Tunnel contractors drill the blast pattern, probe holes and bolt holes at the face, and charge and scale from the same place. They need a wheeled three-boom tunnel face drilling rig with a wide console, a lifting cabin and a service basket. It drives in on diesel, then drills on mains power. Long holes must be drilled without anyone handling rods at the face. Rock dust, water and falling stones are normal.

The rig must take the 39 mm round, 6.1 m drill steel (T38 and R35 threads), 14.00 R24 tyres and 2 inch water hoses that sites stock. Twelve rigs are built a year.

The maker cuts, forms, welds, machines, grinds, paints and assembles. Foundries, forges, extruders, moulders, heat treaters and suppliers of hydraulics, drives and electronics are near. Its saw takes 6 m, its press brake 3 m and its finishing lathe 300 mm.

| Need | Target or limit |
|---|---|
| Arched face from one set-up | 13 m wide, 10 m high |
| Holes | 60 to 70 mm; 5.2 m in one pass; 15 m with added rods |
| Each drill | 25 kW impact, 550 N·m rotation, 20 kN feed |
| Basket | 450 kg; floor raised to 9 m; guard rail 1.1 m (EN 280) |
| Cabin lift | 0.9 m |
| Length in travel, booms ahead | up to 19.5 m |
| Carrier width | up to 3.3 m |
| Carrier height, cabin down | up to 4.2 m |
| Ground clearance | at least 0.4 m |
| Mass | up to 65 t |
| Supply | 1,000 V, 297 kW, 150 m behind the face |

# The design

**What the face asks of the rig**

Four cases size the structure: a boom run right out with its feed forward; all booms swung to one side on the jacks; the loaded basket at full reach; and the hammer's blow.

**Four booms on one front**

1. *Boom places.* The side booms pivot 1,000 mm either side of the centre, 3,250 mm up. The centre boom sits at 1,950 mm, with the basket boom above it at 3,000 mm. Three drill booms in one row would fit the width, but would leave the basket no place between them.

2. *Fixed ears.* Sliding ears would widen the coverage, but each would put a sliding joint under a whole boom. With 45° of swing, the feed-rotation axis already reaches 1,000 + 7,620·sin 45° = 6,390 mm from the centre. The feed, rolled outward, stands over 0.5 m beyond it, so 13 m is covered. The price is less reach into square corners.

3. *Console.* 60 mm S355 plates carry the booms, each on ten M24 bolts. 36 preloaded M24 bolts and two dowels hold the console to the frame, so it can be built beside the rig.

**Holding a feed eight metres out**

4. *Boom root.* With the drill at the front of its beam, head and feed weigh about 2.5 t, centred about 9 m from the lift axis: 2,500 × 9.81 × 9 = 221 kN·m. Tubes and hoses bring it to about 270. Two 160 mm cylinders form a tripod with the boom and push 422 kN each at 210 bar. On an arm of 0.56 m they give 473 kN·m with the boom level. Swung 45° aside, they share the load unevenly and still give about 340. One lift cylinder would give 236 and fail. For swing, one cylinder pushes while the other pulls.

5. *Tubes.* A 260 × 16 mm box slides 2,500 mm in a 320 × 14 mm box. At the mouth the inner tube sees about 132 kN·m over a section modulus of 1.2 million mm³, or 110 MPa in S355. Acetal pads carry it, held by steel inserts, with shims to suit rolled tubes. Run right out, the pads stand 765 mm apart and drag with an estimated 73 kN; the 125/90 cylinder pulls 124. The tubes' welds still need a fatigue sum.

6. *Head.* Roll-over needs ±190° and feed rotation ±135°, more than a cylinder on a crank turns. Two bought helical rotary actuators do it. Dowels and friction carry the torque at their flanges; the second actuator's foot is held by bolts alone, whose grip against the roll-over's 36 kN·m has yet to be worked out. A 125 mm cylinder tilts the holder.

**Six metres of hole from a 7.5 m beam**

7. *Feed drive.* A direct cylinder with 5,850 mm of stroke would nearly double its length and stick out of the beam. A 63 mm cylinder with 2,925 mm of stroke carries two rope sheaves, so the cradle moves twice as far. Its 65.5 kN becomes 32.7 at the drill. Two 8 mm ropes pull each way, breaking at 58 kN each.

8. *Beam.* One aluminium extrusion gives the foot flanges, guide beads and cylinder channel. The same section in steel would weigh 2.9 times as much at the boom's end. The 6 m saw forces a butt weld, placed 5,900 mm from the rear, where the holder's slides never run. Stainless strips take the wear on the beads.

9. *Long holes.* Each side feed has a carousel of four 3.05 m rods, two gripper arms and a clamp at the nose. Each rod adds 2,985 mm.

**The hammer**

10. *Impact.* The piston's rear area is 1,078 mm² and its front area 499 mm². At 210 bar the difference drives it with 12.2 kN over 25 mm: 300 J. At an estimated 96 blows a second that is 28.8 kW. The lathe limits the piston to 297 mm, so it is stout rather than long. An oil-backed damper takes the recoil.

11. *Rotation.* A 160 cm³ motor gives about 481 N·m; 34:26 gears make it 629.

**People near the rock**

12. *Basket.* Three sections run out 1,700 mm each. Basket, carrier and load weigh about 1 t. Their centre, 2.7 m past the last pads, puts 113 MPa in the 160 × 8 mm section. A cylinder keeps the basket level.

13. *Cabin.* It rises 1,100 mm on two 100 mm columns. The doors slide, because only 490 mm of deck lies beside the cabin and a door is 830 mm wide.

**Standing, driving and feeding**

14. *Jacks.* With every boom out and swung to one side, the tipping moment is about 650 kN·m. Jacks fixed at 1,340 mm would resist 54.7 × 9.81 × 1.05 = 563. Outriggers move the front pair out 550 mm and raise this to 750.

15. *Axles.* About two thirds of the weight is in front. Four tyres there and two behind carry about 9 t each, which the tyre maker must confirm at tramming speed. The rear axle steers and rocks ±8°.

16. *Power.* Three 95 kW pump units and a 12 kVA transformer make 297 kW of rated power, on 195 m of reeled cable. A diesel-driven pump serves steering and brakes off the mains.

17. *Hoses and cables.* Bundles run through hangers under the booms and hang in loops at the heads, with slack for telescope and rotation. A half-speed drum leads the drill hoses along the feed.

**Making twelve a year**

- Frame, console and boom brackets: cut S355 plate, welded; bores and dowel holes machined.
- Boom tubes: sawn box section.
- Jack beam: drawn as S355 box section; to be welded from S690 plate, as twelve short lengths a year are too few to buy as box section in that steel.
- Cross links and cardan blocks: cast steel with cored grease rooms, as crossed barrels are awkward to weld up.
- Hoods, tanks and cabinet: cut and bent S235.
- Piston, spool and chuck bushing: case-hardened and ground.
- Bought: axles, diesel set, pumps, cylinders, rotary actuators, valves, reel drives, drill steel, switchgear.

**Order of assembly and service**

1. Weld and paint the frame; add axles, diesel, transmission and jacks.
2. Fit tanks, power packs, reels, cabinet and hood.
3. Bolt on the console, then cabin and lift.
4. Build each boom on a stand. Hang the centre boom, then the basket boom, then the side booms.
5. Fit wheels, then hoses and cables; fill, calibrate and test.

Doors in the hood reach the engine and its dipstick. Cross links are greased by nipple, which takes a round of the rig.

**Check against the brief**

| Target | Verdict |
|---|---|
| Face 13 × 10 m | Met by geometry, at least 14.6 × 11.2 m; square corners are out of reach |
| Hole diameter | Met in one pass, 64 mm drawn; in long holes of 60 mm diameter the 57 mm joints leave 1.5 mm a side, and flushing must be tested |
| Hole depth | Met, about 5.8 m; about 17.7 m with four rods, side booms only |
| Impact 25 kW | To be tested; 28.8 calculated |
| Rotation 550 N·m | Met, 629 calculated |
| Feed 20 kN | Met, 32.7 before slide drag |
| Basket 450 kg | To be load-tested; 113 MPa calculated in the smallest section, with the load in mid-basket, about 127 with it at the front rail |
| Basket floor 9 m | Met, 10.9 m |
| Guard rail 1.1 m | Open: 1,102 mm drawn, but 2 mm is less than welding's usual tolerance; the guards must stand higher |
| Cabin lift 0.9 m | Met, 1.1 m |
| Length 19.5 m | Met, 17.5 m |
| Width 3.3 m | Met, 2.93 m over tyres and door hinges |
| Height 4.2 m | Met, about 3.75 m over the console hoses; the booms must be lowered for travel, as a level basket's guard rail stands at 4.4 m |
| Clearance 0.4 m | Met, 450 mm |
| Mass 65 t | Met, 54.7 t |
| Supply 1,000 V, 297 kW, 150 m | Cable met, 195 m. Power missed at full load: at about 95% efficiency the motors draw 285 / 0.95 = 300 kW, plus 12 for the transformer; the pumps' load must be limited |
| Stocked steel, tyres, hoses | Drawn to size, but the added rods are 3.05 m; the buyer must be asked to stock them |
| Dust, water, falling stones | Not shown: seals need a spray test, the 12 mm cabin roof a falling-object sum and test. The basket has no roof in the model and needs one |

Weak spots:

- The feed rotation gives 36 kN·m at 210 bar and 43 at 250. The worst pose asks an estimated 40, so it needs peak pressure. The boom computer must limit the feed's extension there to keep the torque under 36, at the cost of some reach.
- With 320 kN on one front jack, the jack beam's tube alone would see about 275 MPa beside the frame. A doubled floor helps there, but an estimated 345 remains at the worst spot. S355 leaves little there; this must be load-tested. Beam and doubled floor must be S690, which yields at twice that stress (690 / 345 = 2.0) but needs stricter welding.
- The tipping margin with all booms to one side is only about 1.15. The boom computers must limit how far the booms gather there, and more tightly until switches show the outriggers out and all four jacks bearing on the ground. The limits have to be worked out; some holes will wait their turn.
- Hose loops at the heads can snag on rock. A torn one sprays oil at 210 bar near the basket, and a sleeve would tear with it. The boom computers must keep the drill booms' valves shut while anyone is in the basket, so that these hoses carry no pressure.

**Three interlocks and a stronger jack beam**

The four changes named under the weak spots are not yet in the model that follows. All four hold up its release, as do the open points above.

design.py (build123d, millimetres) builds the pieces and their assembly, and ends with product, the parts list, where each made piece names the folder of its shop programs. Part 1 of 8:

FILE: design.py
"""Three-boom tunnel face drilling rig with a wide console, lifting cabin and service basket.

The rig is laid out with X forward from the front axle, Y to the driver's left and Z up; RIG turns that to face the viewer.
Plates lie about their mid-plane on XY; tubes, pins and turned pieces run along Z; cylinders run along X.
"""
import math
from collections import defaultdict, namedtuple

from build123d import *


PITCH = {4: 0.7, 5: 0.8, 6: 1.0, 8: 1.25, 10: 1.5, 12: 1.75, 16: 2.0, 20: 2.5, 24: 3.0}  # ISO metric coarse
CLEAR = {4: 4.5, 6: 6.6, 8: 9, 10: 11, 12: 13.5, 16: 17.5, 20: 22, 24: 26}
HEX_HEAD = {6: (10, 4), 8: (13, 5.3), 10: (16, 6.4), 12: (18, 7.5), 16: (24, 10), 20: (30, 12.5), 24: (36, 15)}  # ISO 4017: across flats, height
NUTS, WASHERS = {12: (18, 10.8), 16: (24, 14.8)}, {12: (13, 24, 2.5), 24: (25, 44, 4)}  # ISO 4032: across flats, height; ISO 7089: bore, outside, thickness
PIN_PLAY, PRESS, CLAMP = 0.08, 0.06, 0.5  # off a pin (H8/f7), on a bush, and by which a pin is shorter than its fork
PIN_BOLT = {30: (12, 30), 40: (12, 30), 50: (16, 40), 60: (16, 40), 80: (24, 60), 100: (24, 60)}
CAP_T, WELD_GAP = 10, 0.3
EDGE_BREAK = 0.3  # on the cut edges of all painted sheet and plate; drawn on covers, doors, trays and reel flanges
YOKE_SHIM, PACKING_SHIM = 4, 2.5  # on each side of a unit that stands between welded plates or in a rolled tube; chosen from 0.5 to twice this to suit it
PORTS = {10: (1, 8), 20: (1.5, 14), 24: (1.5, 14)}  # ISO 9974 ports: pitch, length of the stud
FITTING, ELBOW = 30, 25  # how far a hose fitting stands out, and the height of an elbow's outlet
DOWEL, FLANGE_DOWEL, FLANGE_DOWEL_DEPTH, DOWEL_GRIP = 10, 25, 30, 0.03  # the hole that keeps a dowel is reamed so much under size
Diamond = namedtuple("Diamond", "d length head reach land waist")  # a locating pin whose relieved head stands out by its reach
CASE_DIAMOND, FLANGE_DIAMOND = Diamond(DOWEL, 40, 9.95, 20, 2, 7), Diamond(FLANGE_DOWEL, 70, 24.9, FLANGE_DOWEL_DEPTH, 5, 20)  # they take up 0.12 and 0.25 either way in the distance of two dowel holes

Bush = namedtuple("Bush", "bore seat length flange collar")
Cross = namedtuple("Cross", "barrel length offset bush lug")
Ram = namedtuple("Ram", "bore rod closed stroke floor piston pin base_width eye_width")
Drilling = namedtuple("Drilling", "at way d depth kind", defaults=["plain"])  # kind: plain, reamed, tapped or port
Pad = namedtuple("Pad", "width length pitch inset shim")  # pitch: half the spacing of its inserts; inset: its centre from the tube's end
Section = namedtuple("Section", "piece size wall rear front")
Splines = namedtuple("Splines", "count tip width")
Pose = namedtuple("Pose", "swing lift telescope roll rotation tilt extension")

POSES = {"right": Pose(-24, -17, 0, 50, 21, -15, 0), "centre": Pose(-1, -2, 0, 20, -5, -9, 1400), "left": Pose(2, -12, 0, -62, 9, -7, 0)}
HOSE_SIDES = {"right": 1, "centre": 1, "left": -1}  # the side booms have their rod magazine on the other side
RANGES = Pose((-45, 45), (-45, 70), (0, 2500), (-190, 190), (-135, 135), (-80, 10), (0, 1800))
BASKET_SWING, BASKET_LIFT, BASKET_OUT, BASKET_SLEW, CABIN_RAISED = 9, 3, 120, -9, 720
BASKET_LIFT_RANGE, SLEW_RANGE = (-30, 60), (-45, 45)

# Boom root: plate, cross link and the tripod of two cylinders
SWING_X, PLATE_T, PLATE_GAP = 250, 60, 170
ROOTS = {"right": (-1000, 3250), "centre": (0, 1950), "left": (1000, 3250), "basket": (0, 3000)}
PLATE_BOLTS = [(205, 205), (205, 0), (260, -250), (120, -560), (120, -720)]
ROOT_BUSH, CARDAN_BUSH, TILT_BUSH = Bush(80, 100, 70, 130, 9), Bush(60, 75, 45, 100, 6), Bush(50, 62, 60, 85, 6)
LINK, CARDAN = Cross(180, 210, 170, ROOT_BUSH, 50), Cross(120, 140, 115, CARDAN_BUSH, 40)
TRIPOD_FOOT, TRIPOD_EYE = (100, 300, -560), (2750, 300, -350)
BALL_D, BALL_WIDTH, FORK_T, SADDLE_T = 90, 72, 30, 40
FORK_GAP = BALL_WIDTH + 1
SADDLE_HALF, SADDLE_TIPS, HOOP_X, HOOP_T, HOOP_TOP, STRAP_HALF, STRAP_T, STRAP_ROOM = (150, 400), (-400, 190), 115, 25, 75, 110, 12, 2
ROOT_RAM = Ram(160, 100, 2100, 1300, 230, 90, 60, None, 40)

# Boom tubes, from the lift axis
HEEL_X, HEEL_T = 250, 40
OUTER, OUTER_WALL, OUTER_LENGTH = 320, 14, 3610
INNER, INNER_WALL, INNER_LENGTH, INNER_X = 260, 16, 3555, 455
TUBE_X, PAD_T, INSERT_D, INSERT_T, PAD_COVER_T = HEEL_X + HEEL_T, 12.7, 50, 10, 8
# Slide pads by the tube that they guide. They reach to its corners, and the shims are chosen to suit the tubes
PADS = {"Boom": Pad(180, 160, 50, 90, 3), "Second section": Pad(220, 110, 50, 75, 3), "Third section": Pad(170, 110, 50, 75, 2), "Fourth section": Pad(120, 110, 29, 75, 2)}
# Run right out, the boom's pads stand 765 apart and carry 365 kN: they drag with 73 kN even when dry, and the cylinder pulls 124 kN
TELESCOPE_RAM, TELESCOPE_PIN_X = Ram(125, 90, 3550, RANGES.telescope[1], 90, 80, 50, 290, 226), 400
SHOE_T, SHOE_PCD, GREASE_HOLE, GREASE_OFFSET = 20, 122, 9, 55
HANGERS_X, HANGER_DROP = (1100, 2000, 3350), 110

# Boom head: two rotary units, yoke and feed holder
FLANGE_T, FLANGE_PCD, OUTPUT_PCD = 40, 360, 200
OUTPUT_DOWELS = [(OUTPUT_PCD / 2, 0), (-OUTPUT_PCD / 2, 0)]  # they carry the torque, with the friction of the bolted flange
HOUSING_DOWELS = [(FLANGE_PCD / 2, 0), (-FLANGE_PCD / 2, 0)]
ROLL_LENGTH, ADAPTER_T, ROTATOR_REACH, ROTATOR_Z, ROTATOR_HALF = 600, 50, 250, -60, 300
ADAPTER_BOLTS = [(140, 150), (140, -150), (140, -270), (50, -270)]
YOKE_T, YOKE_SPINE, CHEEK_T, CHEEK_Y = 40, 400, 25, 107
YOKE_HALF = ROTATOR_HALF + YOKE_SHIM
TILT_CLAMP = 3  # by which a tilt pin is shorter than its fork, whose two cheeks are as rolled
TILT_AT, TILT_FOOT, TILT_EYE = (550, 390), (450, -560), (300, 15)
TILT_RAM = Ram(125, 70, 670, 425, 80, 45, 50, 212, 158)
HOLDER_T, HOLDER_Y, HOLDER_HALF, HOLDER_TOP, BOSS_D = 20, 80, 900, 170, 100
SEAT_LENGTH, SEAT_T, CLAMP_Y, CLAMP_PITCH, SLIDE_UNDER, CLAMP_HEIGHT, CLAMP_BAR_T = 420, 25, 160, 150, 10, 40, 20
EXTENSION_RAM, EXTENSION_FOOT = Ram(63, 45, 2090, RANGES.extension[1], 60, 50, 30, 158, 60), (-840, 115)
EXTENSION_STAY_X = 800  # the barrel's second mount in the holder

# Feed, from the rear end of the beam's underside
BEAM_LENGTH, BEAM_X, BEAM_Z = 7500, -3981, HOLDER_TOP + SEAT_T + SLIDE_UNDER
BEAM_HALF, FOOT_HALF, FOOT_T, CHANNEL_HALF, CELL_FLOOR, CHANNEL_FLOOR = 95, 130, 20, 78, 10, 65
BEAD_Z, BEAD, STRIP_T, STRIP_LENGTH = 185, 25, 1, BEAM_LENGTH / 6
END_BOLTS = [(102, BEAD_Z), (82, 32)]
BEAM_JOINT = 5900  # beyond the reach of the holder's slides
EXTENSION_LUG_U = EXTENSION_FOOT[0] + EXTENSION_RAM.closed - BEAM_X
LUG_BOLTS, LUG_T = (70, 82), 15
DECK_Z, CRADLE_T, ROD_Z, FEED_TRAVEL = 220, 20, 335, 5850
SLIDE_LENGTH, SLIDE_Y, SLIDE_PITCH, SLIDE_HEIGHT, SLIDE_OUT, ANGLE_T = 290, 150, 180, 70, 170, 6
DRILL_U, CRADLE_U, CRADLE_SLIDES, CARRIAGE_U, GUIDE_X = 490, 850, 240, 4415, 128
FEED_RAM_AT, FEED_BORE, FEED_ROD_D, GLAND_U = (-35, 140), 63, 50, 160
PULLEYS_U, PULLEY_Y, PULLEY_D, PULLEY_HALF, PULLEY_PIN, ROPE_R, ROPES_Y = (600, 4150), 30, 142, 27, 40, 65, (-19, 19)
FEED_LUG_BOLTS, ANCHOR_U, ANCHOR_HALF, ANCHOR_BOLTS, ANCHOR_T = (-90, -10), 3838, 100, (-54, -18, 18, 54), 20
TENSIONER_T, TENSIONER_HEAD, TERMINAL_TIP, TERMINAL_THREAD, TERMINAL_LENGTH = 25, (114, 136), 100, 77, 132  # each rope has 30 of take-up
DRUM_D, DRUM_CORE, DRUM_WIDTH, DRUM_Z, DRUM_AXLE = 380, 300, 180, 300, 40
DRUM_FOOT_Y, DRUM_BRACKET_T, DRUM_FLOAT = 180, 20, 1  # the hub floats so far either way between bracket and cap
DRUM_Y, DRUM_AXLE_LENGTH = DRUM_FOOT_Y + DRUM_BRACKET_T + DRUM_FLOAT, DRUM_BRACKET_T + DRUM_WIDTH + 2 * DRUM_FLOAT
SIDE_BOLT_Z, SIDE_PITCH, SIDE_FOOT_T = 100, 110, 15
TRAY_U, TRAY_LENGTH, TRAY_Y, TRAY_FEET = 900, 3000, (200, 380), (1300, 3500)
NOSE_T, BUFFER_Z, REAR_PLATE_T = 25, 130, 20
MAGAZINE_AT, MAGAZINE_D, MAGAZINE_T, MAGAZINE_TUBE, POCKET_PCD, SPARE_ROD = (390, -60), 340, 15, 76.1, 250, 3050
ROD_STOP_D, ROD_STOP_BORE, ROD_STOP_T, ROD_STOP_PCD, ROD_PLAY, POCKET_GRIP, SPINDLE_FLOAT = 270, 125, 15, 150, 8, 1.5, 3
MAGAZINE_SPAN, SPINDLE_HALF = SPARE_ROD + ROD_PLAY + 2 * ROD_STOP_T + MAGAZINE_T, SPARE_ROD / 2 - 110
MAGAZINE_U = (4110, 4110 + MAGAZINE_SPAN)
ARM_AT, ARMS_X, ARM_T, ARM_PARKED, HANDLER_VALVE_AT = (310, 271), 900, 10, -30, (-20, 185)
JAW_PIVOT, JAW_TEETH, JAW_OPEN, GRIPPER_HALF, GRIPPER_BOLTS, CLAMP_DEPTH, CLAMP_TRAVEL = (-45, 15), 20, 100, 20, [(-80, 18), (-80, -18)], 70, 22
ARM_LENGTH, ARM_OFFSET = math.dist(ARM_AT, (0, ROD_Z)), (ARM_AT[0] - MAGAZINE_AT[0], ARM_AT[1] - MAGAZINE_AT[1])
MAGAZINE_CLAMP_HOLES = [(x + s * 62, y) for x, y in ((0, 0), ARM_OFFSET) for s in (-1, 1)]  # they hold the end plate while it is bored
MOTOR_BOLT, MOTOR_PILOT, MOTOR_SEAT, MOTOR_SHOULDER = 53.2, 82.55, 82.6, 30.2  # SAE A two-bolt flange
GUIDE_BUSH, MAGAZINE_BUSH = Bush(50, 70, 25, 100, 8), Bush(40, MOTOR_SEAT, MAGAZINE_T, 92, 5)

# Rock drill, from its back face
DRILL_STACK = dict(back=0, tail=60, cylinder=220, damper=435, cover=560, gears=590, front=650, flushing=680, end=850)
SIDE_RODS, CASE_TOP, DRILL_FEET, FLUSHING_PCD, WATER_PORT_Z = (70, 70), 88, 45, 124, 100
BACK_DOWELS, DAMPER_DOWELS, CASE_DOWELS, FLUSHING_DOWELS = [(50, 0), (-50, 0)], [(0, 52), (0, -52)], [(-88, 0), (42, 74)], [(62, 0), (-62, 0)]
MODULE, DRIVER_TEETH, PINION_TEETH, GEAR_WIDTH, BACKLASH = 4, 34, 26, 50, 0.2
GEAR_CENTRES, DRIVER_JOURNAL, PINION_JOURNAL, JOURNAL_PLAY = MODULE * (DRIVER_TEETH + PINION_TEETH) / 2, 65, 50, 0.12
DRIVER_BUSH, PINION_BUSH = Bush(DRIVER_JOURNAL + PRESS, 75, 30, 90, 4.8), Bush(PINION_JOURNAL + PRESS, MOTOR_SEAT, 21, 92, 4.8)  # pressing in closes the bore by its 0.06
PINION_SEAT_DEPTH, PINION_BORE, PINION_MOUTH, MOTOR_SPLINES = 22, 22, 31, Splines(6, 25.3, 6.2)  # SAE 6B, on which the motor's shaft floats
FOOT_SEAT, FOOT_SEAT_DEPTH, FOOT_DOWEL_DEPTH = 32, 7, 70 - CRADLE_T  # a dowel under the back head takes the feed force and the recoil to the cradle
MOTOR_TORQUE = 0.9 * 160 * 21 / (2 * math.pi)  # N m from 160 cm3 at 210 bar
SHANK_LENGTH, SHANK_TAIL, SHANK_SPLINES, SPLINE_X = 510, 40, Splines(8, 49, 8), 564.5
SHANK_COLLAR, SHANK_FLOAT, SHANK_INLET, STOP_RING = (62, 20), 24, 85, (70 + PRESS, 45.4, 18)
STOP_RING_Z = SHANK_COLLAR[1] + SHANK_FLOAT  # from the flushing head's flange
REAR_SEAL_Z = STOP_RING_Z + STOP_RING[2]
PISTON_X, PISTON_LENGTH, PISTON_STROKE = 183, 297, 35  # the piston is short and stout for the lathe
DAMPER_TAIL, DAMPER_COLLAR, DAMPER_X, DAMPER_STEP, DAMPER_TRAVEL, BUSHING = 70, 82, 490, 530, 4, (62, 41, 18.5)  # the driver's end shuts the chuck bushing in
RING_LEAD_IN = (1, 3.5)  # 16 degrees at the mouth of a bore that an O-ring enters: on the radius, along the bore
CUP_SQUEEZE = 0.12  # how far each lip of a U-cup stands proud, as a share of its section
SPOT_FACES = {10: (18, 1), 20: (28, 2.5)}  # the flat on which an ISO 9974 fitting seals, milled into a round body: diameter, depth
DAMPER_RADII, FLUSHING_RADIUS = (55, 63), 46
DAMPER_PORTS = {name: (z, r - SPOT_FACES[10][1]) for name, z, r in zip(("air", "oil"), (30, 90), DAMPER_RADII)}  # along its housing, height of the spot face
WATER_PORT = FLUSHING_RADIUS - SPOT_FACES[20][1]

# Percussion mechanism, from the rear face of the impact cylinder; the piston is drawn at the blow, and the spool forward
CYLINDER_D, PISTON_D, TAIL_D, NOSE_D, WAIST_D, PISTON_PLAY = 150, 56, 42, 50, 48, 0.05
PISTON_LANDS, CHAMBER_D = ((65, 95), (152, 164)), 76
CHAMBERS = dict(rear=(33, 51), tank=(97, 115), pilot=(147, 155), front=(160, 174))
CUSHION_D, SEAL_BACKING = 56.2, 0.4  # the bore ahead of the front chamber; the play of the shoulder behind each seal
REAR_GUIDE, FRONT_GUIDE = (Bush(d + 0.05, 66, 30, 80, 8) for d in (TAIL_D, NOSE_D))  # pressing in closes the bore by its 0.05
GUIDE_GROOVES, DAMPER_GROOVES = [(62, -24, -20.7), (62, -6.3, -3)], [(DAMPER_TAIL - 5.8, 10, 14.6), (DAMPER_COLLAR - 5.8, 52, 56.6)]  # root diameter, from, to
LEAK_OFF, LEAK_HOLE, DRAIN_PORT = (62, -14, -10), 3, CYLINDER_D / 2 - SPOT_FACES[10][1]
PISTON_OVERRUN = DRILL_STACK["damper"] - DRILL_STACK["cylinder"] - FRONT_GUIDE.length - PISTON_LANDS[1][1]
VALVE_FOOT, VALVE_TOP, VALVE_HALF, VALVE_ENDS, VALVE_BOLTS = 50, 110, 55, (-30, 200), [(45, 42), (45, 92), (45, 150)]
SPOOL_Y, SPOOL_D, SPOOL_TAIL, SPOOL_PLAY, SPOOL_TRAVEL, SPOOL_LANDS, SPOOL_STEP = 70, 22, 15, 0.03, 8, ((41, 51), (80, 105)), 14
SPOOL_WAIST, PILOT_LENGTH = 12, 30
GALLERY_X, GALLERY_D, BRANCH_D, VALVE_SLOT, RING_SEAT_DEPTH = 28, 15, 14, (32, 10), 1.9  # pressure gallery at +x, return gallery at -x
VALVE_PORTS = dict(rear=(0, 17, 34), tank=(-GALLERY_X, BRANCH_D, 17), pilot=(0, 7, 9), front=(GALLERY_X, 13, 17))  # x, bore, inside of its O-ring
CROSS_PORTS, HOSE_PORT_Z, ACCUMULATORS = [(1, 62, BRANCH_D, 20), (-1, 22, BRANCH_D, 20), (1, -10, 5.5, 10)], 4, [(GALLERY_X, 72), (-GALLERY_X, 172)]  # side, z, bore, plug
ROD_D, ROD_LENGTH, COUPLING_D, COUPLING_LENGTH = 39, 6100, 57, 175
BIT_D, BIT_SKIRT = 64, 48  # the rods' joints follow the bit into the hole

# Basket boom and basket
SECTIONS = [Section("Basket outer tube", OUTER, OUTER_WALL, TUBE_X, 3050), Section("Second section", 260, 10, 460, 3180), Section("Third section", 210, 10, 640, 3310), Section("Fourth section", 160, 8, 820, 3440)]
SECTION_STROKE, COLLAR_X, COLLAR_BOLT_Z, STAGES = 1700, 150, 50, [(50, 0), (90, 78), (116, 104), (138, 126)]  # stages: outside, bore; they pull 59, 45 and 40 kN
HOSE_REEL_AT, HOSE_REEL_D, HOSE_REEL_CORE, HOSE_REEL_Z, HOSE_REEL_BOLT, HOSE_REEL_FOOT, HOSE_REEL_TURNS = (1500, 60), 500, 360, (50, 240), 275, 17, 4.5
LEVEL_X, LEVEL_EYE, LEVEL_FOOT, TIP_T, TIP_BOLTS = 3590, (57, -295), (955, 0), 25, 42
CARRIER_TOP, CARRIER_T, SLEW_X, SLEW_HEIGHT, SLEW_PCD, SLEW_BOLTS = 110, 25, 680, 170, 160, (130, 165)
BASKET_HALF, BASKET_CORNER, FLOOR_T, TOE_HEIGHT, TOE_T, HUB_PLATE_T, BASKET_RIB_Y = (725, 500), 110, 8, 200, 4, 20, 270
POST, POST_HEIGHT, FRONT_POST_Y, SIDE_POST_X, GUARD_RISE, CONTROL_Z = 40, 950, 340, 540, 135, 720
RAIL_D, RAIL_WALL, RAIL_BEND, RAIL_HEIGHTS = 33.7, 2.6, 85, (540, 930)  # with the guards, 1100 high as EN 280 asks
DROP_BAR_T, DROP_SLEEVE, HARNESS_Z = 8, (50, 4, 60), 350

# Axles and wheels
WHEELBASE, WIDTH, TYRE_D, TYRE_WIDTH, TWIN_GAP, STUD_PCD, DISC_T = 4400, 2926, 1370, 385, 50, 335, 15
AXLE_Z, TWIN_Y, REAR_HUB_Y, KINGPIN_Y = TYRE_D / 2, WIDTH / 2 - TYRE_WIDTH - TWIN_GAP / 2, 983, 800
STEERING, ROCKING, AXLE_HALF, AXLE_RATIO, AXLE_BOLTS = 33, 8, 105, 24, (180, 65)
ROCKER_X, ROCKER_TOP, ROCKER_BOLTS, TIE_X, TIE_Z = 330, 960, (190, 270), 470, -185
STEERING_RAM, STEERING_FOOT = Ram(80, 45, 415, 270, 50, 28, 30, 60, 60), (-230, 250, -35)
ENGINE_FEET, GEARBOX_X, GEARBOX_HALF, GEARBOX_BOLTS, OUTPUT_HALF, PINION_FLANGES, SHAFT_PCD = (-4400, -5290), -3325, 191.8, (45, 1300), 215, (353.2, 425), 140
GEARBOX_PAD = (85, 50)  # half sizes

# Frame, decks and stairs
FRAME_Y, FRAME_T, BELLY, FRONT_TOP, FRAME_TOP, TOP_T, CROSS_T = 450, 50, 470, 1120, 1600, 40, 30
FRAME_JOINTS, CROSS_X, TAIL_CROSS_X, RIBS_X = (900, -1250, -5200, -7635), (-1280, -2900), (-5560, -6250, -7500), (-5380, -6040)
DECK_T, DECK_Y, DECK_JOINTS, TAIL_DECK_Z = 20, 1440, (-950, -3550, -6160), 1500
FLOOR_Z = FRAME_TOP + DECK_T
CABLE_WAY, SIDE_WAY, DECK_WAYS, FRAME_WAY, CABIN_WAY = 130, (560, 1480), [(-3830, 1020), (-4890, 1020)], (-3020, 1480), (-1640, 750)
SUCTION_HOLES, SUCTION_WAY = [(-2050, 1080), (-2600, 1080)], (-3950, 650)
LADDER_X, LADDER_Y, TREADS, STOP_BUTTON_AT = (-1050, -1550), 1200, [(1365, 680), (1330, 990), (1290, 1300)], (1340, 1480)
STAIR_RAIL, DECK_RAIL, DECK_RAIL_X = (270, 980), (1830, 980), -2515
MUDGUARD_HALF, MUDGUARD_T, LUBRICATOR_X = 290, 8, 480
BUMPER, BUMPER_HALF, BUMPER_Z, REAR_LAMPS_Y = 200, 1400, 1050, (-1250, -1050, 1050, 1250)
LAMP_BAR, NOSE_LAMP_Z, NOSE_LAMPS_Y = 100, 680, (-210, -70, 70, 210)

# Jacks
JACK_BEAM_X, JACK_BEAM_HALF, JACK_Y, JACK_PAD, JACK_STROKE, REAR_JACK_X = 1060, 1165, 1340, 120, 650, -5700
JACK_BOLTS, OUTRIGGER, OUTRIGGER_Y, OUTRIGGER_END_T, OUTRIGGER_PIN_Y = [(125, 560), (125, 660), (125, 760)], 280, 10, 50, 80
OUTRIGGER_LENGTH, OUTRIGGER_T = JACK_Y - JACK_PAD - OUTRIGGER_END_T - OUTRIGGER_Y, 20  # a welded box, of which 605 stay in the beam at full stroke
OUTRIGGER_SLIDE, SLIDE_APART = (5, 30, OUTRIGGER_LENGTH - 20), 115  # its slide strips bear beside the beam's corners, and are dressed to suit each beam
JACK_COLLAR_T, JACK_COLLAR_SIDE, JACK_COLLAR_TOP, SOLE_T, SOLE_Y = 60, 60, 120, 20, 180  # collar and sole take 770 kN and 450 kN from a jack that carries 320 kN
OUTRIGGER_RAM = Ram(80, 50, JACK_Y - JACK_PAD - OUTRIGGER_END_T - OUTRIGGER_PIN_Y, 550, 90, 60, 50, 290, None)

# Machinery and hood
BAY_X, BAY_FLOOR, BAY_BOLTS_Z, BAY_PACK_X, DECK_PACK_X = (-1740, -3460), 620, (700, 1100, 1500), -2930, -4850
PACK_Y, PACK_FEET = 950, (209.5, 228.5)  # IEC 280M feet, 419 x 457
REAR_BAY_X, UNIT_FEET, BATTERIES_Y, TAIL_UNITS_X, TAIL_BANK_X = -5820, (150, 170), (-800, -1100), (-6700, -7290), -6330
OIL_TANK, FUEL_TANK, TANK_T, TANK_BOLT_Y = (-2090, 1450, 760, 720), (-3900, 440, 700, 450), 5, 500  # x, length, width, height: 755 and 125 litres
TANK_END_T, TANK_PORT, PORT_RING_D, PORT_RING_T, PORT_PCD, HOSE_FLANGE_T, HOSE_FLANGE_LENGTH = 8, 63, 126, 15, 100, 12, 60
TANK_ENDS = {"Oil tank end": ((150, -290), (0, -60)), "Oil tank rear end": ((290, -590), (0, -680)), "Fuel tank end": (None, (0, -35))}  # a pair of hose ports, and one thread
FILTER_X, FILTER_FEET, FILLER_AT, TRAM_PUMP_AT, TRAM_PUMP_BOLT, TRAM_LANE = -850, (178, 150), (700, 2400), (-130, 930), 73, (300, 1070)
CABINET_X, CABINET_Y, CABINET_HEIGHT, CABINET_T, CABINET_END_T, CABINET_GLANDS = (-3700, -5400), (-800, -1392), 660, 4, 12, [(-875, 560), (-925, 560)]
SWITCHGEAR_X, SWITCHGEAR_Y, BREAKER_DEPTH, ISOLATOR_Z = (-4020, -4210, -4400, -4630, -5175), -1020, 300, 330
TRANSIT_D, TRANSIT_T, TRANSIT_HEIGHT, TRANSIT_PCD = 172, 8, 30, 152
DRILL_HOSE, SLEEVE, THIN_SLEEVE, PILOT_HOSE, PUMP_HOSE, SUCTION_HOSE, WATER_PIPE, GEAR_PUMP_HOSE, THIN_HOSE, AIR_HOSE = 30, 46, 34, 20, 38, 76, 50, 26, 14, 12
MAINS_CABLE, MOTOR_CABLE, LOOM, SENSOR_CABLE, DROP, LAMP_LEAD = 46, 26, 20, 14, 12, 6
TRANSITS = {"Front cable transit": [(-25, -25, MOTOR_CABLE), (-25, 25, MOTOR_CABLE), (20, 25, MOTOR_CABLE), (20, -25, LOOM)], "Rear cable transit": [(-15, 0, MAINS_CABLE), (10, 45, DROP)]}  # x, y, cable
REEL_AT, REEL_D, REEL_CORE, REEL_WIDTH, REEL_T, REEL_Y, REEL_PCD, WATER_HOSE = (-7000, 1850), 1600, 800, 680, 12, 620, 300, 68
ARCHES_X, ARCH_FEET, HOOD_TOP, HOOD_CHAMFER, HOOD_T = (-3580, -5470, -5500, -6140), (620, 1330), 2600, 270, 3
HOOD_BOLTS_Z, HOOD_BOLT_Y, HOOD_END_BOLTS = (1720, 2230), 600, [(1390, 1950), (900, 2550), (950, 1665)]
LONG_COVER_X, HOOD_DOORS_Z, CABINET_NOTCH, LIFTING_EYES, DIPSTICK_AT = sum(ARCHES_X[:2]) / 2, 1975, (-5440, -3820, 2280), (600, 900), (-4250, 1330)
SILENCER_AT, EXHAUST_X, EXHAUST_D, EXHAUST_WALL, EXHAUST_BEND, EXHAUST_FLANGE, EXHAUST_PCD, EXHAUST_Z = (310, 2180), -4650, 101.6, 2, 250, 170, 140, HOOD_TOP + 25

# Service doors, a pair on the cabinet and a pair in the hood's left side; x is from the mullion, z from the wall
DOOR_X, DOORWAY, DOOR_LAP, DOOR_FRAME_T, DOOR_T, DOOR_FACE = 390, (300, 250), 40, 8, 6, 12
DOOR_SEAL, SEAL_FREE = (6, 18), 9  # from and to, beyond the doorway's edge; its thickness before the door squeezes it by a third
HINGE_OUT, HINGE_Z, HINGES_Y, LEAF_BOLTS, WING_BOLTS, CLAMP_OUT, CLAMPS_Y, DOOR_OPEN = 10, 9, 200, (10, 44), (-23, 18), 18, 170, 90
DOOR_HALF_SIZE, WING_T = tuple(half + DOOR_LAP for half in DOORWAY), 14
HINGE_X, CLAMP_X = DOOR_X + DOOR_HALF_SIZE[0] + HINGE_OUT, DOOR_X - DOOR_HALF_SIZE[0] - CLAMP_OUT

# Console
CONSOLE_X, CONSOLE_BACK, CONSOLE_HALF, WING_HALF, CONSOLE_JOINT, SHELVES = SWING_X - PLATE_GAP - PLATE_T, -540, 420, 1390, 2225, (2470, 2960)
# A row of M24 10.9 bolts stands on each side of each web, preloaded to 245 kN; the rear ones are asked for 60 kN at full reach
CONSOLE_BOLTS, CONSOLE_DOWELS = [(-120 - 125 * k, y) for y in (335, 490) for k in range(9)], [(-182, 490), (-1058, -490)]
BANK_X, BANK_FEET, VALVE_BANKS_Y = -290, (192, 115), (-720, -250, 250, 720)
MODULES_Y, COMPUTERS_Y, MODULE_Z = range(-1050, 1051, 300), (-750, 50, 650), (2830, 2600)

# Cabin, from the front edge of its underside
CABIN_X, CABIN_Z, CABIN_LENGTH, CABIN_HALF, CABIN_HEIGHT, CABIN_STROKE = -1400, 1664, 1800, 950, 2000, 1100
PILLAR, DOOR_PILLAR_X, CABIN_FLOOR_T, ROOF_T, PANEL_T, REAR_WALL_T = 100, -950, 15, 12, 6, 12
FASCIA, WAIST, SCREEN_FOOT, DOOR_HALF, HANDLE_AT, FURNITURE_FEET = 250, 800, 450, 415, (340, 740), (80, 60)
GLASS_TOP = CABIN_HEIGHT - ROOF_T - FASCIA
DOOR_SPAN, DOOR_GAP, DOOR_TRAVEL = (CABIN_FLOOR_T + 5, GLASS_TOP - 5), 6, 790  # the doors slide back, as the deck is too narrow for their swing
TRACK_OUT, RUNNER_HALF, RUNNER_BOLTS, SEAL_WIDTH = 25, 350, (300, 40), 16
ROOF_LAMPS, REAR_ROOF_LAMPS = [(90, 45), (270, 45), (640, 45), (800, 45), (520, -55)], [(300, 0), (550, 0), (800, 0)]
COLUMN_X, COLUMN_Y, COLUMN_D, COLUMN_BOSS, GUIDES_Z, MAST_T, MAST_WAY, LIFT_BOLTS = -3350, 330, 100, 170, (240, 700), 30, 70, 75
CABIN_BUFFER, CABIN_BUFFER_AT = (100, CABIN_Z - FLOOR_Z + 1), (-100, 650)  # lowered, the cabin's front rests on two rubber buffers
COLUMN_BUSH, COLUMN_LENGTH = Bush(COLUMN_D + 0.3, 120, 100, 150, 8), CABIN_Z + CABIN_STROKE + GUIDES_Z[1] + 80 - FLOOR_Z - MAST_T

# Input/output module
BOX, BOX_HEIGHT, BOX_EARS, BOX_CORNER, BOX_POCKETS = (256, 150), 45, 118, 7, [(172, 112, 15), (140, 100, 7)]  # pockets: length, width, floor
BOARD, BOARD_T, BOARD_CORNER, BOARD_HOLE, BOARD_HOLES, GLAND_AT, VENT_D = (168, 108), 1.6, 6, 4.3, (78, 46), (35, 30), 12
LID_T, LID_HALF, LID_SCREWS = 5, 105, [(a * 98.5, b * 68.5) for a in (-1, 0, 1) for b in (-1, 0, 1) if a or b]
LID_SEAL, LID_CORD, LID_GROOVE = (180, 120, 11), 2.5, (3.4, 1.9)  # the seal's centre line: length, width, corner; its groove: width, depth

# Materials and finishes
S355, S235, ALLOY, CASE_STEEL, SHAFT = "structural steel S355", "mild steel S235", "alloy steel 42CrMo4", "case-hardening steel 16MnCr5", "hardened shaft steel"
CAST_STEEL, STAINLESS, ALUMINIUM, BRONZE, ACETAL = "cast steel", "stainless steel 304", "aluminium 6061-T6", "phosphor bronze", "acetal (POM)"
YELLOW, BLACK, GREY, LIGHT_GREY, DRILL_GREY, RUST = "#f2bf12 paint", "#17181a paint", "#3d4248 paint", "#8b8f92 paint", "#4c4a4d paint", "#8a6252 paint"
CHROME, BRIGHT, ZINCED, BLACKENED, RUBBER, PLASTIC, YELLOW_PLASTIC = "chrome", "steel", "zinc steel", "blackened steel", "black rubber", "black plastic", "#f2bf12 plastic"
BASKET_YELLOW, LAMP = "#e2a318 paint", "#fff8e0 plastic"

RIG = Rot(0, 0, -90)
UP, DOWN, AHEAD, BACK, LEFT, RIGHT = (Vector(v) for v in ((0, 0, 1), (0, 0, -1), (1, 0, 0), (-1, 0, 0), (0, 1, 0), (0, -1, 0)))
SIDES = (1, -1)
TAPS, THREADS = [], {}


# ---------------------------------------------------------------- Patterns and features

def aim(point, way, x=None):
    """A place whose Z points that way."""
    return facing(point, way, x).location


def side(x=0, y=0, z=0):
    """A plate that stands lengthwise: its x is X, its y is Z."""
    return aim((x, y, z), RIGHT, AHEAD)


def across(x=0, y=0, z=0):
    """A plate that stands across, or a tube that runs along X: its x is Y, its y is Z."""
    return aim((x, y, z), AHEAD, LEFT)


def both(*points):
    return [(s * x, y) for x, y in points for s in SIDES]


def four(a, b, centre=(0, 0)):
    return [(centre[0] + s * a, centre[1] + t * b) for s in SIDES for t in SIDES]


def ring(pcd, count):
    return [(pcd / 2 * math.cos(a), pcd / 2 * math.sin(a)) for a in (math.pi * (2 * k + 1) / count for k in range(count))]


def mirrored(*half):
    """The corners of a symmetric outline from those of its right half, bottom to top."""
    return [*half, *((-x, *rest) for x, *rest in half[::-1])]


def rectangle(x0, x1, y0, y1, r=0):
    return [(x0, y0, r), (x1, y0, r), (x1, y1, r), (x0, y1, r)]


def outline(corners):
    """A face through corners (x, y) or (x, y, radius)."""
    face = Face(Wire.make_polygon([c[:2] for c in corners]))
    for x, y, radius in (c for c in corners if len(c) > 2 and c[2]):
        face = face.fillet_2d(radius, [face.vertices().sort_by_distance((x, y, 0))[0]])
    return face


def prism(corners, z0, z1, on=Plane.XY, mode=Mode.ADD):
    extrude(on.offset(z0).location * outline(corners), z1 - z0, dir=on.z_dir, mode=mode)


def plate(t, corners):
    prism(corners, -t / 2, t / 2)


def windows(*outlines, on=Plane.XY, reach=300):
    extrude([on.offset(-reach).location * outline(c) for c in outlines], 2 * reach, dir=on.z_dir, mode=Mode.SUBTRACT)


def block(x0, x1, y0, y1, z0, z1, r=0, mode=Mode.ADD):
    prism(rectangle(*sorted((x0, x1)), *sorted((y0, y1)), r), *sorted((z0, z1)), mode=mode)


def rounds(d, z0, z1, *points, on=Plane.XY, mode=Mode.ADD):
    """Cylinders along the plane's normal, on its origin if no points are given."""
    with Locations(*(on.location * Pos(x, y, (z0 + z1) / 2) for x, y in points or [(0, 0)])):
        Cylinder(d / 2, abs(z1 - z0), mode=mode)


def holes(d, *points, on=Plane.XY, span=(-300, 300)):
    rounds(d, *span, *points, on=on, mode=Mode.SUBTRACT)


def turned(*profile, on=Plane.XY, mode=Mode.ADD):
    """Corners (radius, z) revolved about the plane's normal."""
    revolve(on.location * Plane.XZ.location * outline(profile), Axis(on.origin, on.z_dir), mode=mode)


def bore(d, t, point=(0, 0)):
    """A pin bore through a plate, with its lead-in."""
    turned((0, -t), (d / 2, -t), (d / 2, t / 2 - 1), (d / 2 + 1, t / 2), (0, t / 2), on=Plane((*point, 0)), mode=Mode.SUBTRACT)


def thread(d, start, end, male=False, pitch=None):
    TAPS.append({"male": male, "d": d, "pitch": pitch or PITCH[d], "from": list(Vector(start)), "to": list(Vector(end))})


def tapped(d, depth, *points, on=Plane.XY, through=False, pitch=None):
    """Threads that go in from the plane; a blind one has its core hole three pitches deeper."""
    pitch = pitch or PITCH[d]
    core, floor = round(d - pitch + 0.01, 1) / 2, -depth - 3 * pitch
    below = [(0, -depth)] if through else [(core, -depth), (core, floor), (0, floor - 0.6 * core)]
    tool = Solid.revolve(Plane.XZ.location * outline([(0, 0), (d / 2, 0), (d / 2, -depth), *below]), 360, Axis.Z)
    add([on.location * Pos(x, y) * tool for x, y in points or [(0, 0)]], mode=Mode.SUBTRACT)
    for x, y in points or [(0, 0)]:
        thread(d, on.from_local_coords((x, y, 0)), on.from_local_coords((x, y, -depth)), pitch=pitch)


def port(d, at, way):
    """The thread for a fitting or plug."""
    return Drilling(at, way, d, PORTS[d][1] + 2, "port")


def drillings(table):
    for hole in table:
        mouth, r = facing(hole.at, -hole.way), hole.d / 2
        if hole.kind in ("tapped", "port"):
            tapped(hole.d, hole.depth, on=mouth, pitch=PORTS[hole.d][0] if hole.kind == "port" else None)
        elif hole.kind == "reamed" and hole.d > 13:
            turned((0, 0), (r, 0), (r, -hole.depth), (r - 0.25, -hole.depth), (0, -hole.depth - 0.6 * (r - 0.25)), on=mouth, mode=Mode.SUBTRACT)
        else:
            turned((0, 0), (r, 0), (r, -hole.depth), (0, -hole.depth - 0.6 * r), on=mouth, mode=Mode.SUBTRACT)


def dowel_holes(points, z, depth, way=DOWN, d=DOWEL):
    return [Drilling((x, y, z), way, d, depth, "reamed") for x, y in points]


def groove(d0, d1, z0, z1):
    turned((d0 / 2, z0), (d1 / 2, z0), (d1 / 2, z1), (d0 / 2, z1), mode=Mode.SUBTRACT)


def hexagon(corners, z0, z1, mode=Mode.ADD):
    prism(ring(corners, 6), z0, z1, mode=mode)


def facing(point, way, x=None):
    return Plane(origin=Vector(point), x_dir=x, z_dir=Vector(way))


def lug(t, reach, half, radius):
    """An eye on the origin whose foot lies reach behind it."""
    a = math.atan2(half, -reach) - math.acos(radius / math.hypot(reach, half))
    x, y = radius * math.cos(a), radius * math.sin(a)
    rim = Wire([*Wire.make_polygon([(x, y), (-reach, half), (-reach, -half), (x, -y)], close=False).edges(), Edge.make_three_point_arc((x, -y), (radius, 0), (x, y))])
    extrude(Pos(0, 0, -t / 2) * Face(rim), t, dir=(0, 0, 1))


def box_tube(size, wall, length, height=None):
    prism(rectangle(-size / 2, size / 2, -(height or size) / 2, (height or size) / 2, 2 * wall), 0, length)
    prism(rectangle(wall - size / 2, size / 2 - wall, wall - (height or size) / 2, (height or size) / 2 - wall, wall), 0, length, mode=Mode.SUBTRACT)


def walls(size, z):
    """The four outer faces of a square tube at z, each with its y along the tube."""
    return [facing(way * size / 2 + UP * z, way, UP.cross(way)) for way in (AHEAD, LEFT, BACK, RIGHT)]


def folded(t, radius, line, z0, z1, on=Plane.XY):
    """Sheet folded along a line of corners, with its thickness on the right hand."""
    points = [Vector(p) for p in line]
    ways = [(b - a).normalized() for a, b in zip(points, points[1:])]
    normals = [w.cross(UP) for w in ways]
    near, far = [(*line[0], 0)], [(*tuple(points[0] + normals[0] * t)[:2], 0)]
    for k in range(1, len(points) - 1):
        mitre = (normals[k - 1] + normals[k]) * (t / (1 + normals[k - 1].dot(normals[k])))
        left = ways[k - 1].cross(ways[k]).Z > 0
        near.append((*line[k], radius + t * (not left)))
        far.append((*tuple(points[k] + mitre)[:2], radius + t * left))
    prism([*near, line[-1], tuple(points[-1] + normals[-1] * t)[:2], *far[::-1]], z0, z1, on)


def break_edges(t):
    """Chamfers the cut edges on both faces of a sheet, but for its screw holes. It is done with a flap disc, before painting."""
    skin = [edge for face in faces() if 2 * face.area > t * sum(e.length for e in face.edges()) for edge in face.edges()]
    chamfer([e for e in skin if skin.count(e) == 1 and not (e.is_closed and e.radius < max(CLEAR.values()) / 2)], EDGE_BREAK)


def bent_tube(points, d=RAIL_D, wall=RAIL_WALL, radius=RAIL_BEND):
    points, edges = [Vector(p) for p in points], []
    last = points[0]
    for a, b, c in zip(points, points[1:], points[2:]):
        u, v = (b - a).normalized(), (c - b).normalized()
        back = radius * math.tan(math.radians(u.get_angle(v) / 2))
        edges += [Edge.make_line(last, b - u * back), Edge.make_tangent_arc(b - u * back, u, b + v * back)]
        last = b + v * back
    start = Plane(points[0], z_dir=points[1] - points[0])
    sweep(Face(Wire.make_circle(d / 2, start), [Wire.make_circle(d / 2 - wall, start)]), Wire([*edges, Edge.make_line(last, points[-1])]))


def slots(x0, count, pitch, width, y0, y1):
    return [rectangle(x0 + k * pitch - width / 2, x0 + k * pitch + width / 2, y0, y1, 0.4 * width) for k in range(count)]


def fork_span(cross):
    """Half the room between the lugs that take a cross link."""
    return cross.length / 2 + cross.bush.collar + 1


# ---------------------------------------------------------------- Fasteners, pins and bushes

def make_bolt(d, length):
    flats, height = HEX_HEAD[d]
    with BuildPart() as part:
        with BuildSketch():
            RegularPolygon(flats / 2, 6, major_radius=False)
        extrude(amount=height)
        rounds(d, -length, 0)
    return part.part


def make_cap_screw(d, length):
    with BuildPart() as part:
        rounds({4: 7, 12: 18}[d], 0, d)
        rounds(d, -length, 0)
        with BuildSketch(Plane.XY.offset(d)):
            RegularPolygon({4: 3, 12: 10}[d] / 2, 6, major_radius=False)
        extrude(amount=-d / 2, mode=Mode.SUBTRACT)
    return part.part


def make_pad_screw(length):
    with BuildPart() as part:
        turned((0, -length), (5, -length), (5, -6.2), (11.2, 0), (0, 0))
    return part.part


def make_dowel(d, length):
    with BuildPart() as part:
        rounds(d, 0, length)
    return part.part


def make_diamond_pin(pin):
    """Its head bears on two lands only; they face +y and -y, square to the line to the round dowel."""
    land, r, neck = pin.land / 2, pin.head / 2, pin.length - pin.reach
    with BuildPart() as part:
        rounds(pin.head, neck, pin.length)
        prism(mirrored((land, -r), (pin.waist / 2, 0), (land, r)), neck, pin.length, mode=Mode.INTERSECT)
        rounds(pin.d, 0, neck)
    return part.part


def make_o_ring(inside, cord):
    with BuildPart() as part:
        Torus((inside + cord) / 2, cord / 2)
    return part.part


def make_ring(inside, outside, length):
    with BuildPart() as part:
        turned((inside / 2, 0), (outside / 2, 0), (outside / 2, length), (inside / 2, length))
    return part.part


def stud(d):
    """The threaded end of a fitting, below its sealing face."""
    pitch, length = PORTS[d]
    rounds(d, -length, 0)
    thread(d, (0, 0, 0), (0, 0, -length), male=True, pitch=pitch)


def make_plug(d):
    with BuildPart() as part:
        stud(d)
        rounds(d + 5, 0, 4)
        hexagon(0.55 * d, -3, 4, Mode.SUBTRACT)
    return part.part


def make_fitting(d):
    with BuildPart() as part:
        stud(d)
        hexagon(d + 6, 0, 12)
        rounds(d, 12, FITTING)
        holes(0.65 * d)
    return part.part


def make_elbow():
    """Its outlet faces +x."""
    with BuildPart() as part:
        stud(20)
        hexagon(26, 0, 12)
        block(-12, 12, -12, 12, 12, ELBOW + 13, 4)
        rounds(22, 0, FITTING, (0, ELBOW), on=ALONG)
        holes(14, span=(-20, ELBOW + 8))
        holes(13, (0, ELBOW), on=ALONG, span=(0, FITTING))
    return part.part


def make_nipple():
    with BuildPart() as part:
        stud(10)
        hexagon(12.7, 0, 4)
        turned((0, 4), (2.5, 4), (2.5, 7), (3.3, 9), (2.3, 12), (0, 12))
    return part.part


def make_nut(d):
    flats, height = NUTS[d]
    with BuildPart() as part:
        with BuildSketch():
            RegularPolygon(flats / 2, 6, major_radius=False)
        extrude(amount=height)
        holes(d)
    return part.part


def make_pin(d, span, short=CLAMP):
    """A headed pin; the bolt in its far end draws a cap against the fork."""
    r, end, head = (d - PIN_PLAY) / 2, short - span, d / 2 + 7
    with BuildPart() as part:
        turned((0, end), (r - 1, end), (r, end + 1), (r, 0), (head, 0), (head, 9), (head - 1, 10), (0, 10))
        tapped(PIN_BOLT[d][0], PIN_BOLT[d][1] - CAP_T + 2, on=facing((0, 0, end), DOWN))
    return part.part


def make_long_pin(d, span):
    """A ground bar with a cap and bolt at each end."""
    with BuildPart() as part:
        rounds(d - PIN_PLAY, CLAMP - span, 0)
        for z, way in ((0, UP), (CLAMP - span, DOWN)):
            tapped(PIN_BOLT[d][0], PIN_BOLT[d][1] - CAP_T + 2, on=facing((0, 0, z), way))
    return part.part


def make_cap(d):
    with BuildPart() as part:
        rounds(1.4 * d, 0, CAP_T)
        holes(CLEAR[PIN_BOLT[d][0]])
    return part.part


def make_bush(bush):
    """A flanged bush; the flange is the joint's thrust bearing."""
    r, seat, end = bush.bore / 2, (bush.seat + PRESS) / 2, -bush.length
    with BuildPart() as part:
        turned((r + 0.5, end), (seat - 1, end), (seat, end + 1), (seat, 0), (bush.flange / 2, 0), (bush.flange / 2, bush.collar), (r + 1, bush.collar), (r, bush.collar - 1), (r, end + 0.5))
    return part.part


def make_boss(d, seat, length):
    r, s, h = d / 2, seat / 2, length / 2
    with BuildPart() as part:
        turned((s + 1, -h), (r - 1, -h), (r, 1 - h), (r, h - 1), (r - 1, h), (s + 1, h), (s, h - 1), (s, 1 - h))
    return part.part


# ---------------------------------------------------------------- Hydraulic cylinders

ALONG = Plane.YZ
PIN_AXIS = Plane.XZ


def gland(ram):
    """Where the piston's travel ends, and where the barrel ends."""
    stop = ram.floor + ram.piston + ram.stroke
    return stop, stop + ram.piston


def make_barrel(ram, valve=True):
    r, (stop, front), back = 0.6 * ram.bore, gland(ram), ram.floor - 0.2 * ram.bore
    with BuildPart() as part:
        turned((0, back), (r - 6, back), (r, back + 6), (r, stop), (r + 2, stop), (r + 2, front - 5), (r - 3, front), (ram.rod / 2 + 0.1, front),
               (ram.rod / 2 + 0.1, stop), (ram.bore / 2, stop), (ram.bore / 2, ram.floor), (0, ram.floor), on=ALONG)
        if ram.base_width:
            rounds(1.8 * ram.pin, -ram.base_width / 2, ram.base_width / 2, on=PIN_AXIS)
            rounds(1.4 * ram.pin, 0, back, on=ALONG)
        else:
            inside, outside = fork_span(CARDAN), fork_span(CARDAN) + CARDAN.lug
            prism([(-60, -60, 59), (back, -70), (back, 70), (-60, 60, 59)], -outside, outside, PIN_AXIS)
            block(-70, back - 45, -inside, inside, -80, 80, mode=Mode.SUBTRACT)
        holes(ram.pin, on=PIN_AXIS)
        if ram is TELESCOPE_RAM:
            tapped(10, 32, *ring(SHOE_PCD, 4), on=ALONG.offset(front))
        if ram is EXTENSION_RAM:
            for way in (LEFT, RIGHT):
                stay = facing(AHEAD * (EXTENSION_STAY_X - EXTENSION_FOOT[0]) + way * (HOLDER_Y - 0.1), way)
                rounds(40, ram.bore / 2 + 1 - HOLDER_Y, 0, on=stay)
                tapped(16, 22, on=stay)
        if ram is ROOT_RAM:
            block(ram.floor + 120, ram.floor + 260, -r + 10, -r - 45, -40, 40, 6)
        elif valve:
            block(ram.floor + 120, ram.floor + 260, -40, 40, -r + 10, -r - 45, 6)
    return part.part


def make_rod(ram):
    """Piston and rod, about the pin of the eye."""
    back, piston = ram.floor - ram.closed, ram.bore / 2 - 0.1
    with BuildPart() as part:
        end = -0.6 * ram.pin if ram.eye_width else 0
        if ram is ROOT_RAM:
            end = -110
            prism([(-75, -55), (end, -45), (end, 45), (-75, 55), (0, 55), (0, -55)], -ram.eye_width / 2, ram.eye_width / 2, PIN_AXIS)
        turned((0, back), (piston, back), (piston, back + ram.piston), (ram.rod / 2, back + ram.piston), (ram.rod / 2, end), (0, end), on=ALONG)
        if ram is ROOT_RAM:
            rounds(150, -ram.eye_width / 2, ram.eye_width / 2, on=PIN_AXIS)
            Sphere(BALL_D / 2 + 0.1, rotation=(90, 0, 0), mode=Mode.SUBTRACT)
        elif ram.eye_width:
            rounds(1.8 * ram.pin, -ram.eye_width / 2, ram.eye_width / 2, on=PIN_AXIS)
            holes(ram.pin, on=PIN_AXIS)
        else:
            tapped(20, 32, on=ALONG)
    return part.part


def make_ball():
    """The spherical bearing's inner ring, with its two spacers."""
    with BuildPart() as part:
        Sphere(BALL_D / 2)
        rounds(68, -BALL_WIDTH / 2, BALL_WIDTH / 2)
        for s in SIDES:
            rounds(BALL_D, s * BALL_WIDTH / 2, s * BALL_D, mode=Mode.SUBTRACT)
        holes(ROOT_RAM.pin)
    return part.part


# ---------------------------------------------------------------- Boom root

def make_boom_plate():
    with BuildPart() as part:
        plate(PLATE_T, mirrored((400, -760, 30), (400, -380, 100), (260, -60), (260, 260, 55)))
        holes(CLEAR[24], *both(*PLATE_BOLTS))
    return part.part


def make_lug(t, reach, half, radius, pin):
    with BuildPart() as part:
        lug(t, reach, half, radius)
        bore(pin, t)
    return part.part


def cross_body(cross, stock=0):
    """Two crossed barrels and their web, with draft from the parting at z = 0."""
    r, h = cross.barrel / 2, cross.length / 2
    turned((0, -h - stock), (r - 0.03 * (h + stock), -h - stock), (r, 0), (r - 0.03 * (h + stock), h + stock), (0, h + stock))
    rounds(cross.barrel, -h, h, (cross.offset, 0), on=PIN_AXIS)
    rounds(0.8 * cross.barrel, 0, cross.offset, on=ALONG)

def cross_axes(cross):
    return Plane.XY, facing((cross.offset, 0, 0), RIGHT, AHEAD)


def grease_points(cross):
    return [(LEFT * cross.barrel / 2, LEFT), (AHEAD * (cross.offset + cross.barrel / 2), AHEAD)]


def cross_drillings(cross):
    """A way from each grease nipple into the room between two bushes"""
    return [row for at, out in grease_points(cross) for row in (port(10, at, -out), Drilling(at, -out, 5.5, (cross.barrel - cross.bush.seat) / 2))]


def make_cross(cross):
    """Each barrel has a bush seat at both ends and a cored grease room between them."""
    s, h, room = cross.bush.seat / 2, cross.length / 2, cross.length / 2 - cross.bush.length
    with BuildPart() as part:
        cross_body(cross)
        for axis in cross_axes(cross):
            turned((0, -h), (s + 1, -h), (s, 1 - h), (s, -room), (s + 3, 3 - room), (s + 3, room - 3), (s, room), (s, h - 1), (s + 1, h), (0, h), on=axis, mode=Mode.SUBTRACT)
        drillings(cross_drillings(cross))
    return part.part


# ---------------------------------------------------------------- Boom tubes

def make_heel_plate():
    with BuildPart() as part:
        plate(HEEL_T, rectangle(-215, 215, -190, 190, 30))
        holes(120)
    return part.part


def pad_holes(size, wall, z, pad, d):
    for face in walls(size, z):
        holes(d, *both((pad.pitch, 0)), on=face, span=(-wall - 1, 1))


def pad_nipples():
    """The faces of a drill boom's outer tube over a grease hole of each mouth pad, and of each tail pad with the boom drawn in."""
    inset = PADS["Boom"].inset + GREASE_OFFSET
    return [face for z in (INNER_X - TUBE_X + inset, OUTER_LENGTH - inset) for face in walls(OUTER, z)]


def outer_tube_drillings():
    return [row for face in pad_nipples() for row in (Drilling(face.origin, -face.z_dir, GREASE_HOLE, OUTER_WALL + 1), port(10, face.origin, -face.z_dir))]


def make_outer_tube(length, pad, reel=False):
    with BuildPart() as part:
        box_tube(OUTER, OUTER_WALL, length)
        holes(TELESCOPE_RAM.pin, (0, TELESCOPE_PIN_X - TUBE_X), on=ALONG)
        pad_holes(OUTER, OUTER_WALL, length - pad.inset, pad, CLEAR[12])
        if reel:
            holes(12, *[(HOSE_REEL_AT[1], HOSE_REEL_AT[0] + s * HOSE_REEL_BOLT - TUBE_X) for s in SIDES], on=ALONG, span=(0, OUTER))
        else:
            drillings(outer_tube_drillings())
    return part.part


def make_mouth_collar(size, wall):
    half, rim = (size + WELD_GAP) / 2, size / 2 + 30
    with BuildPart() as part:
        plate(20, rectangle(-rim, rim, -rim, rim, 55))
        windows(rectangle(-half, half, -half, half, 2 * wall))
    return part.part


def make_boom_strap():
    """A doubler on the tension side, over the cylinder saddle."""
    with BuildPart() as part:
        plate(STRAP_T, [(-1100, -30, 25), (-700, -STRAP_HALF), (400, -STRAP_HALF), (650, -30, 25), (650, 30, 25), (400, STRAP_HALF), (-700, STRAP_HALF), (-1100, 30, 25)])
    return part.part


def make_saddle():
    """It runs out along the tube in a tongue, so that its welds take up the cylinders' thrust by degrees."""
    (a, b), (rear, front), tube = SADDLE_HALF, SADDLE_TIPS, OUTER / 2
    half = [(rear, 60, 40), (-a - 60, tube + 20, 60), (-a, b - 130, 60), (-a, b, 12), (a, b, 12), (a, b - 130, 60), (front, tube - 20, 40)]
    with BuildPart() as part:
        plate(SADDLE_T, [*((x, -y, r) for x, y, r in half), *half[::-1]])
    return part.part


def make_saddle_rib():
    """Two of these hoops straddle the tube, before and behind the pins, and hold the saddle's wings against twisting; y is from the tube's axis."""
    half, foot, wing = (OUTER + WELD_GAP) / 2, -OUTER / 2, SADDLE_HALF[1] - 15
    with BuildPart() as part:
        plate(HOOP_T, mirrored((wing, foot), (wing, foot + 30), (OUTER / 2 + 70, 20, 150), (OUTER / 2 + 50, OUTER / 2 + HOOP_TOP, 50)))
        windows(rectangle(-half, half, -OUTER, half, 2 * OUTER_WALL), rectangle(-STRAP_HALF - 10, STRAP_HALF + 10, 0, OUTER / 2 + STRAP_T + STRAP_ROOM, 3))
    return part.part


def make_hose_hanger():
    with BuildPart() as part:
        lug(12, HANGER_DROP, 70, 90)
        holes(140)
    return part.part


def grease_holes(pad):
    if pad is PADS["Boom"]:
        holes(GREASE_HOLE, (0, GREASE_OFFSET), (0, -GREASE_OFFSET))


def make_pad(pad):
    """Two steel inserts take its drag to the tube's wall; they lie below the face that wears."""
    with BuildPart() as part:
        block(-pad.width / 2, pad.width / 2, -pad.length / 2, pad.length / 2, 0, PAD_T, 6)
        holes(INSERT_D, *both((pad.pitch, 0)))
        grease_holes(pad)
    return part.part


def make_shim(pad):
    with BuildPart() as part:
        block(-pad.width / 2, pad.width / 2, -pad.length / 2, pad.length / 2, 0, pad.shim, 6)
        holes(CLEAR[12], *both((pad.pitch, 0)))
        grease_holes(pad)
    return part.part


def make_insert(sunk):
    """Its rim is knurled, to bite into the pad."""
    with BuildPart() as part:
        rounds(INSERT_D + PRESS, 0, INSERT_T)
        if sunk:
            turned((0, 0), (5.5, 0), (5.5, INSERT_T - 5.7), (11.2, INSERT_T), (0, INSERT_T), mode=Mode.SUBTRACT)
        else:
            holes(12)
    return part.part


def make_pad_cover(pad):
    with BuildPart() as part:
        block(-pad.pitch - 30, pad.pitch + 30, -30, 30, 0, PAD_COVER_T, 25)
        holes(CLEAR[12], *both((pad.pitch, 0)))
    return part.part


def make_inner_tube():
    with BuildPart() as part:
        box_tube(INNER, INNER_WALL, INNER_LENGTH)
        holes(TELESCOPE_RAM.pin, (0, TELESCOPE_PIN_X + TELESCOPE_RAM.closed - INNER_X), on=ALONG)
        pad_holes(INNER, INNER_WALL, PADS["Boom"].inset, PADS["Boom"], 10)
    return part.part


def make_cylinder_shoe():
    """Two of them on the gland run in the inner tube and keep the telescope cylinder from buckling"""
    half = INNER / 2 - INNER_WALL - 1
    with BuildPart() as part:
        plate(SHOE_T, mirrored((half, 1), (half, half, INNER_WALL + 4)))
        holes(TELESCOPE_RAM.rod + 4)
        holes(CLEAR[10], *ring(SHOE_PCD, 4)[:2])
    return part.part


def make_tube_flange():
    with BuildPart() as part:
        rounds(420, -FLANGE_T / 2, FLANGE_T / 2)
        holes(120)
        holes(CLEAR[20], *ring(FLANGE_PCD, 8))
        holes(FLANGE_DOWEL, *HOUSING_DOWELS)
    return part.part
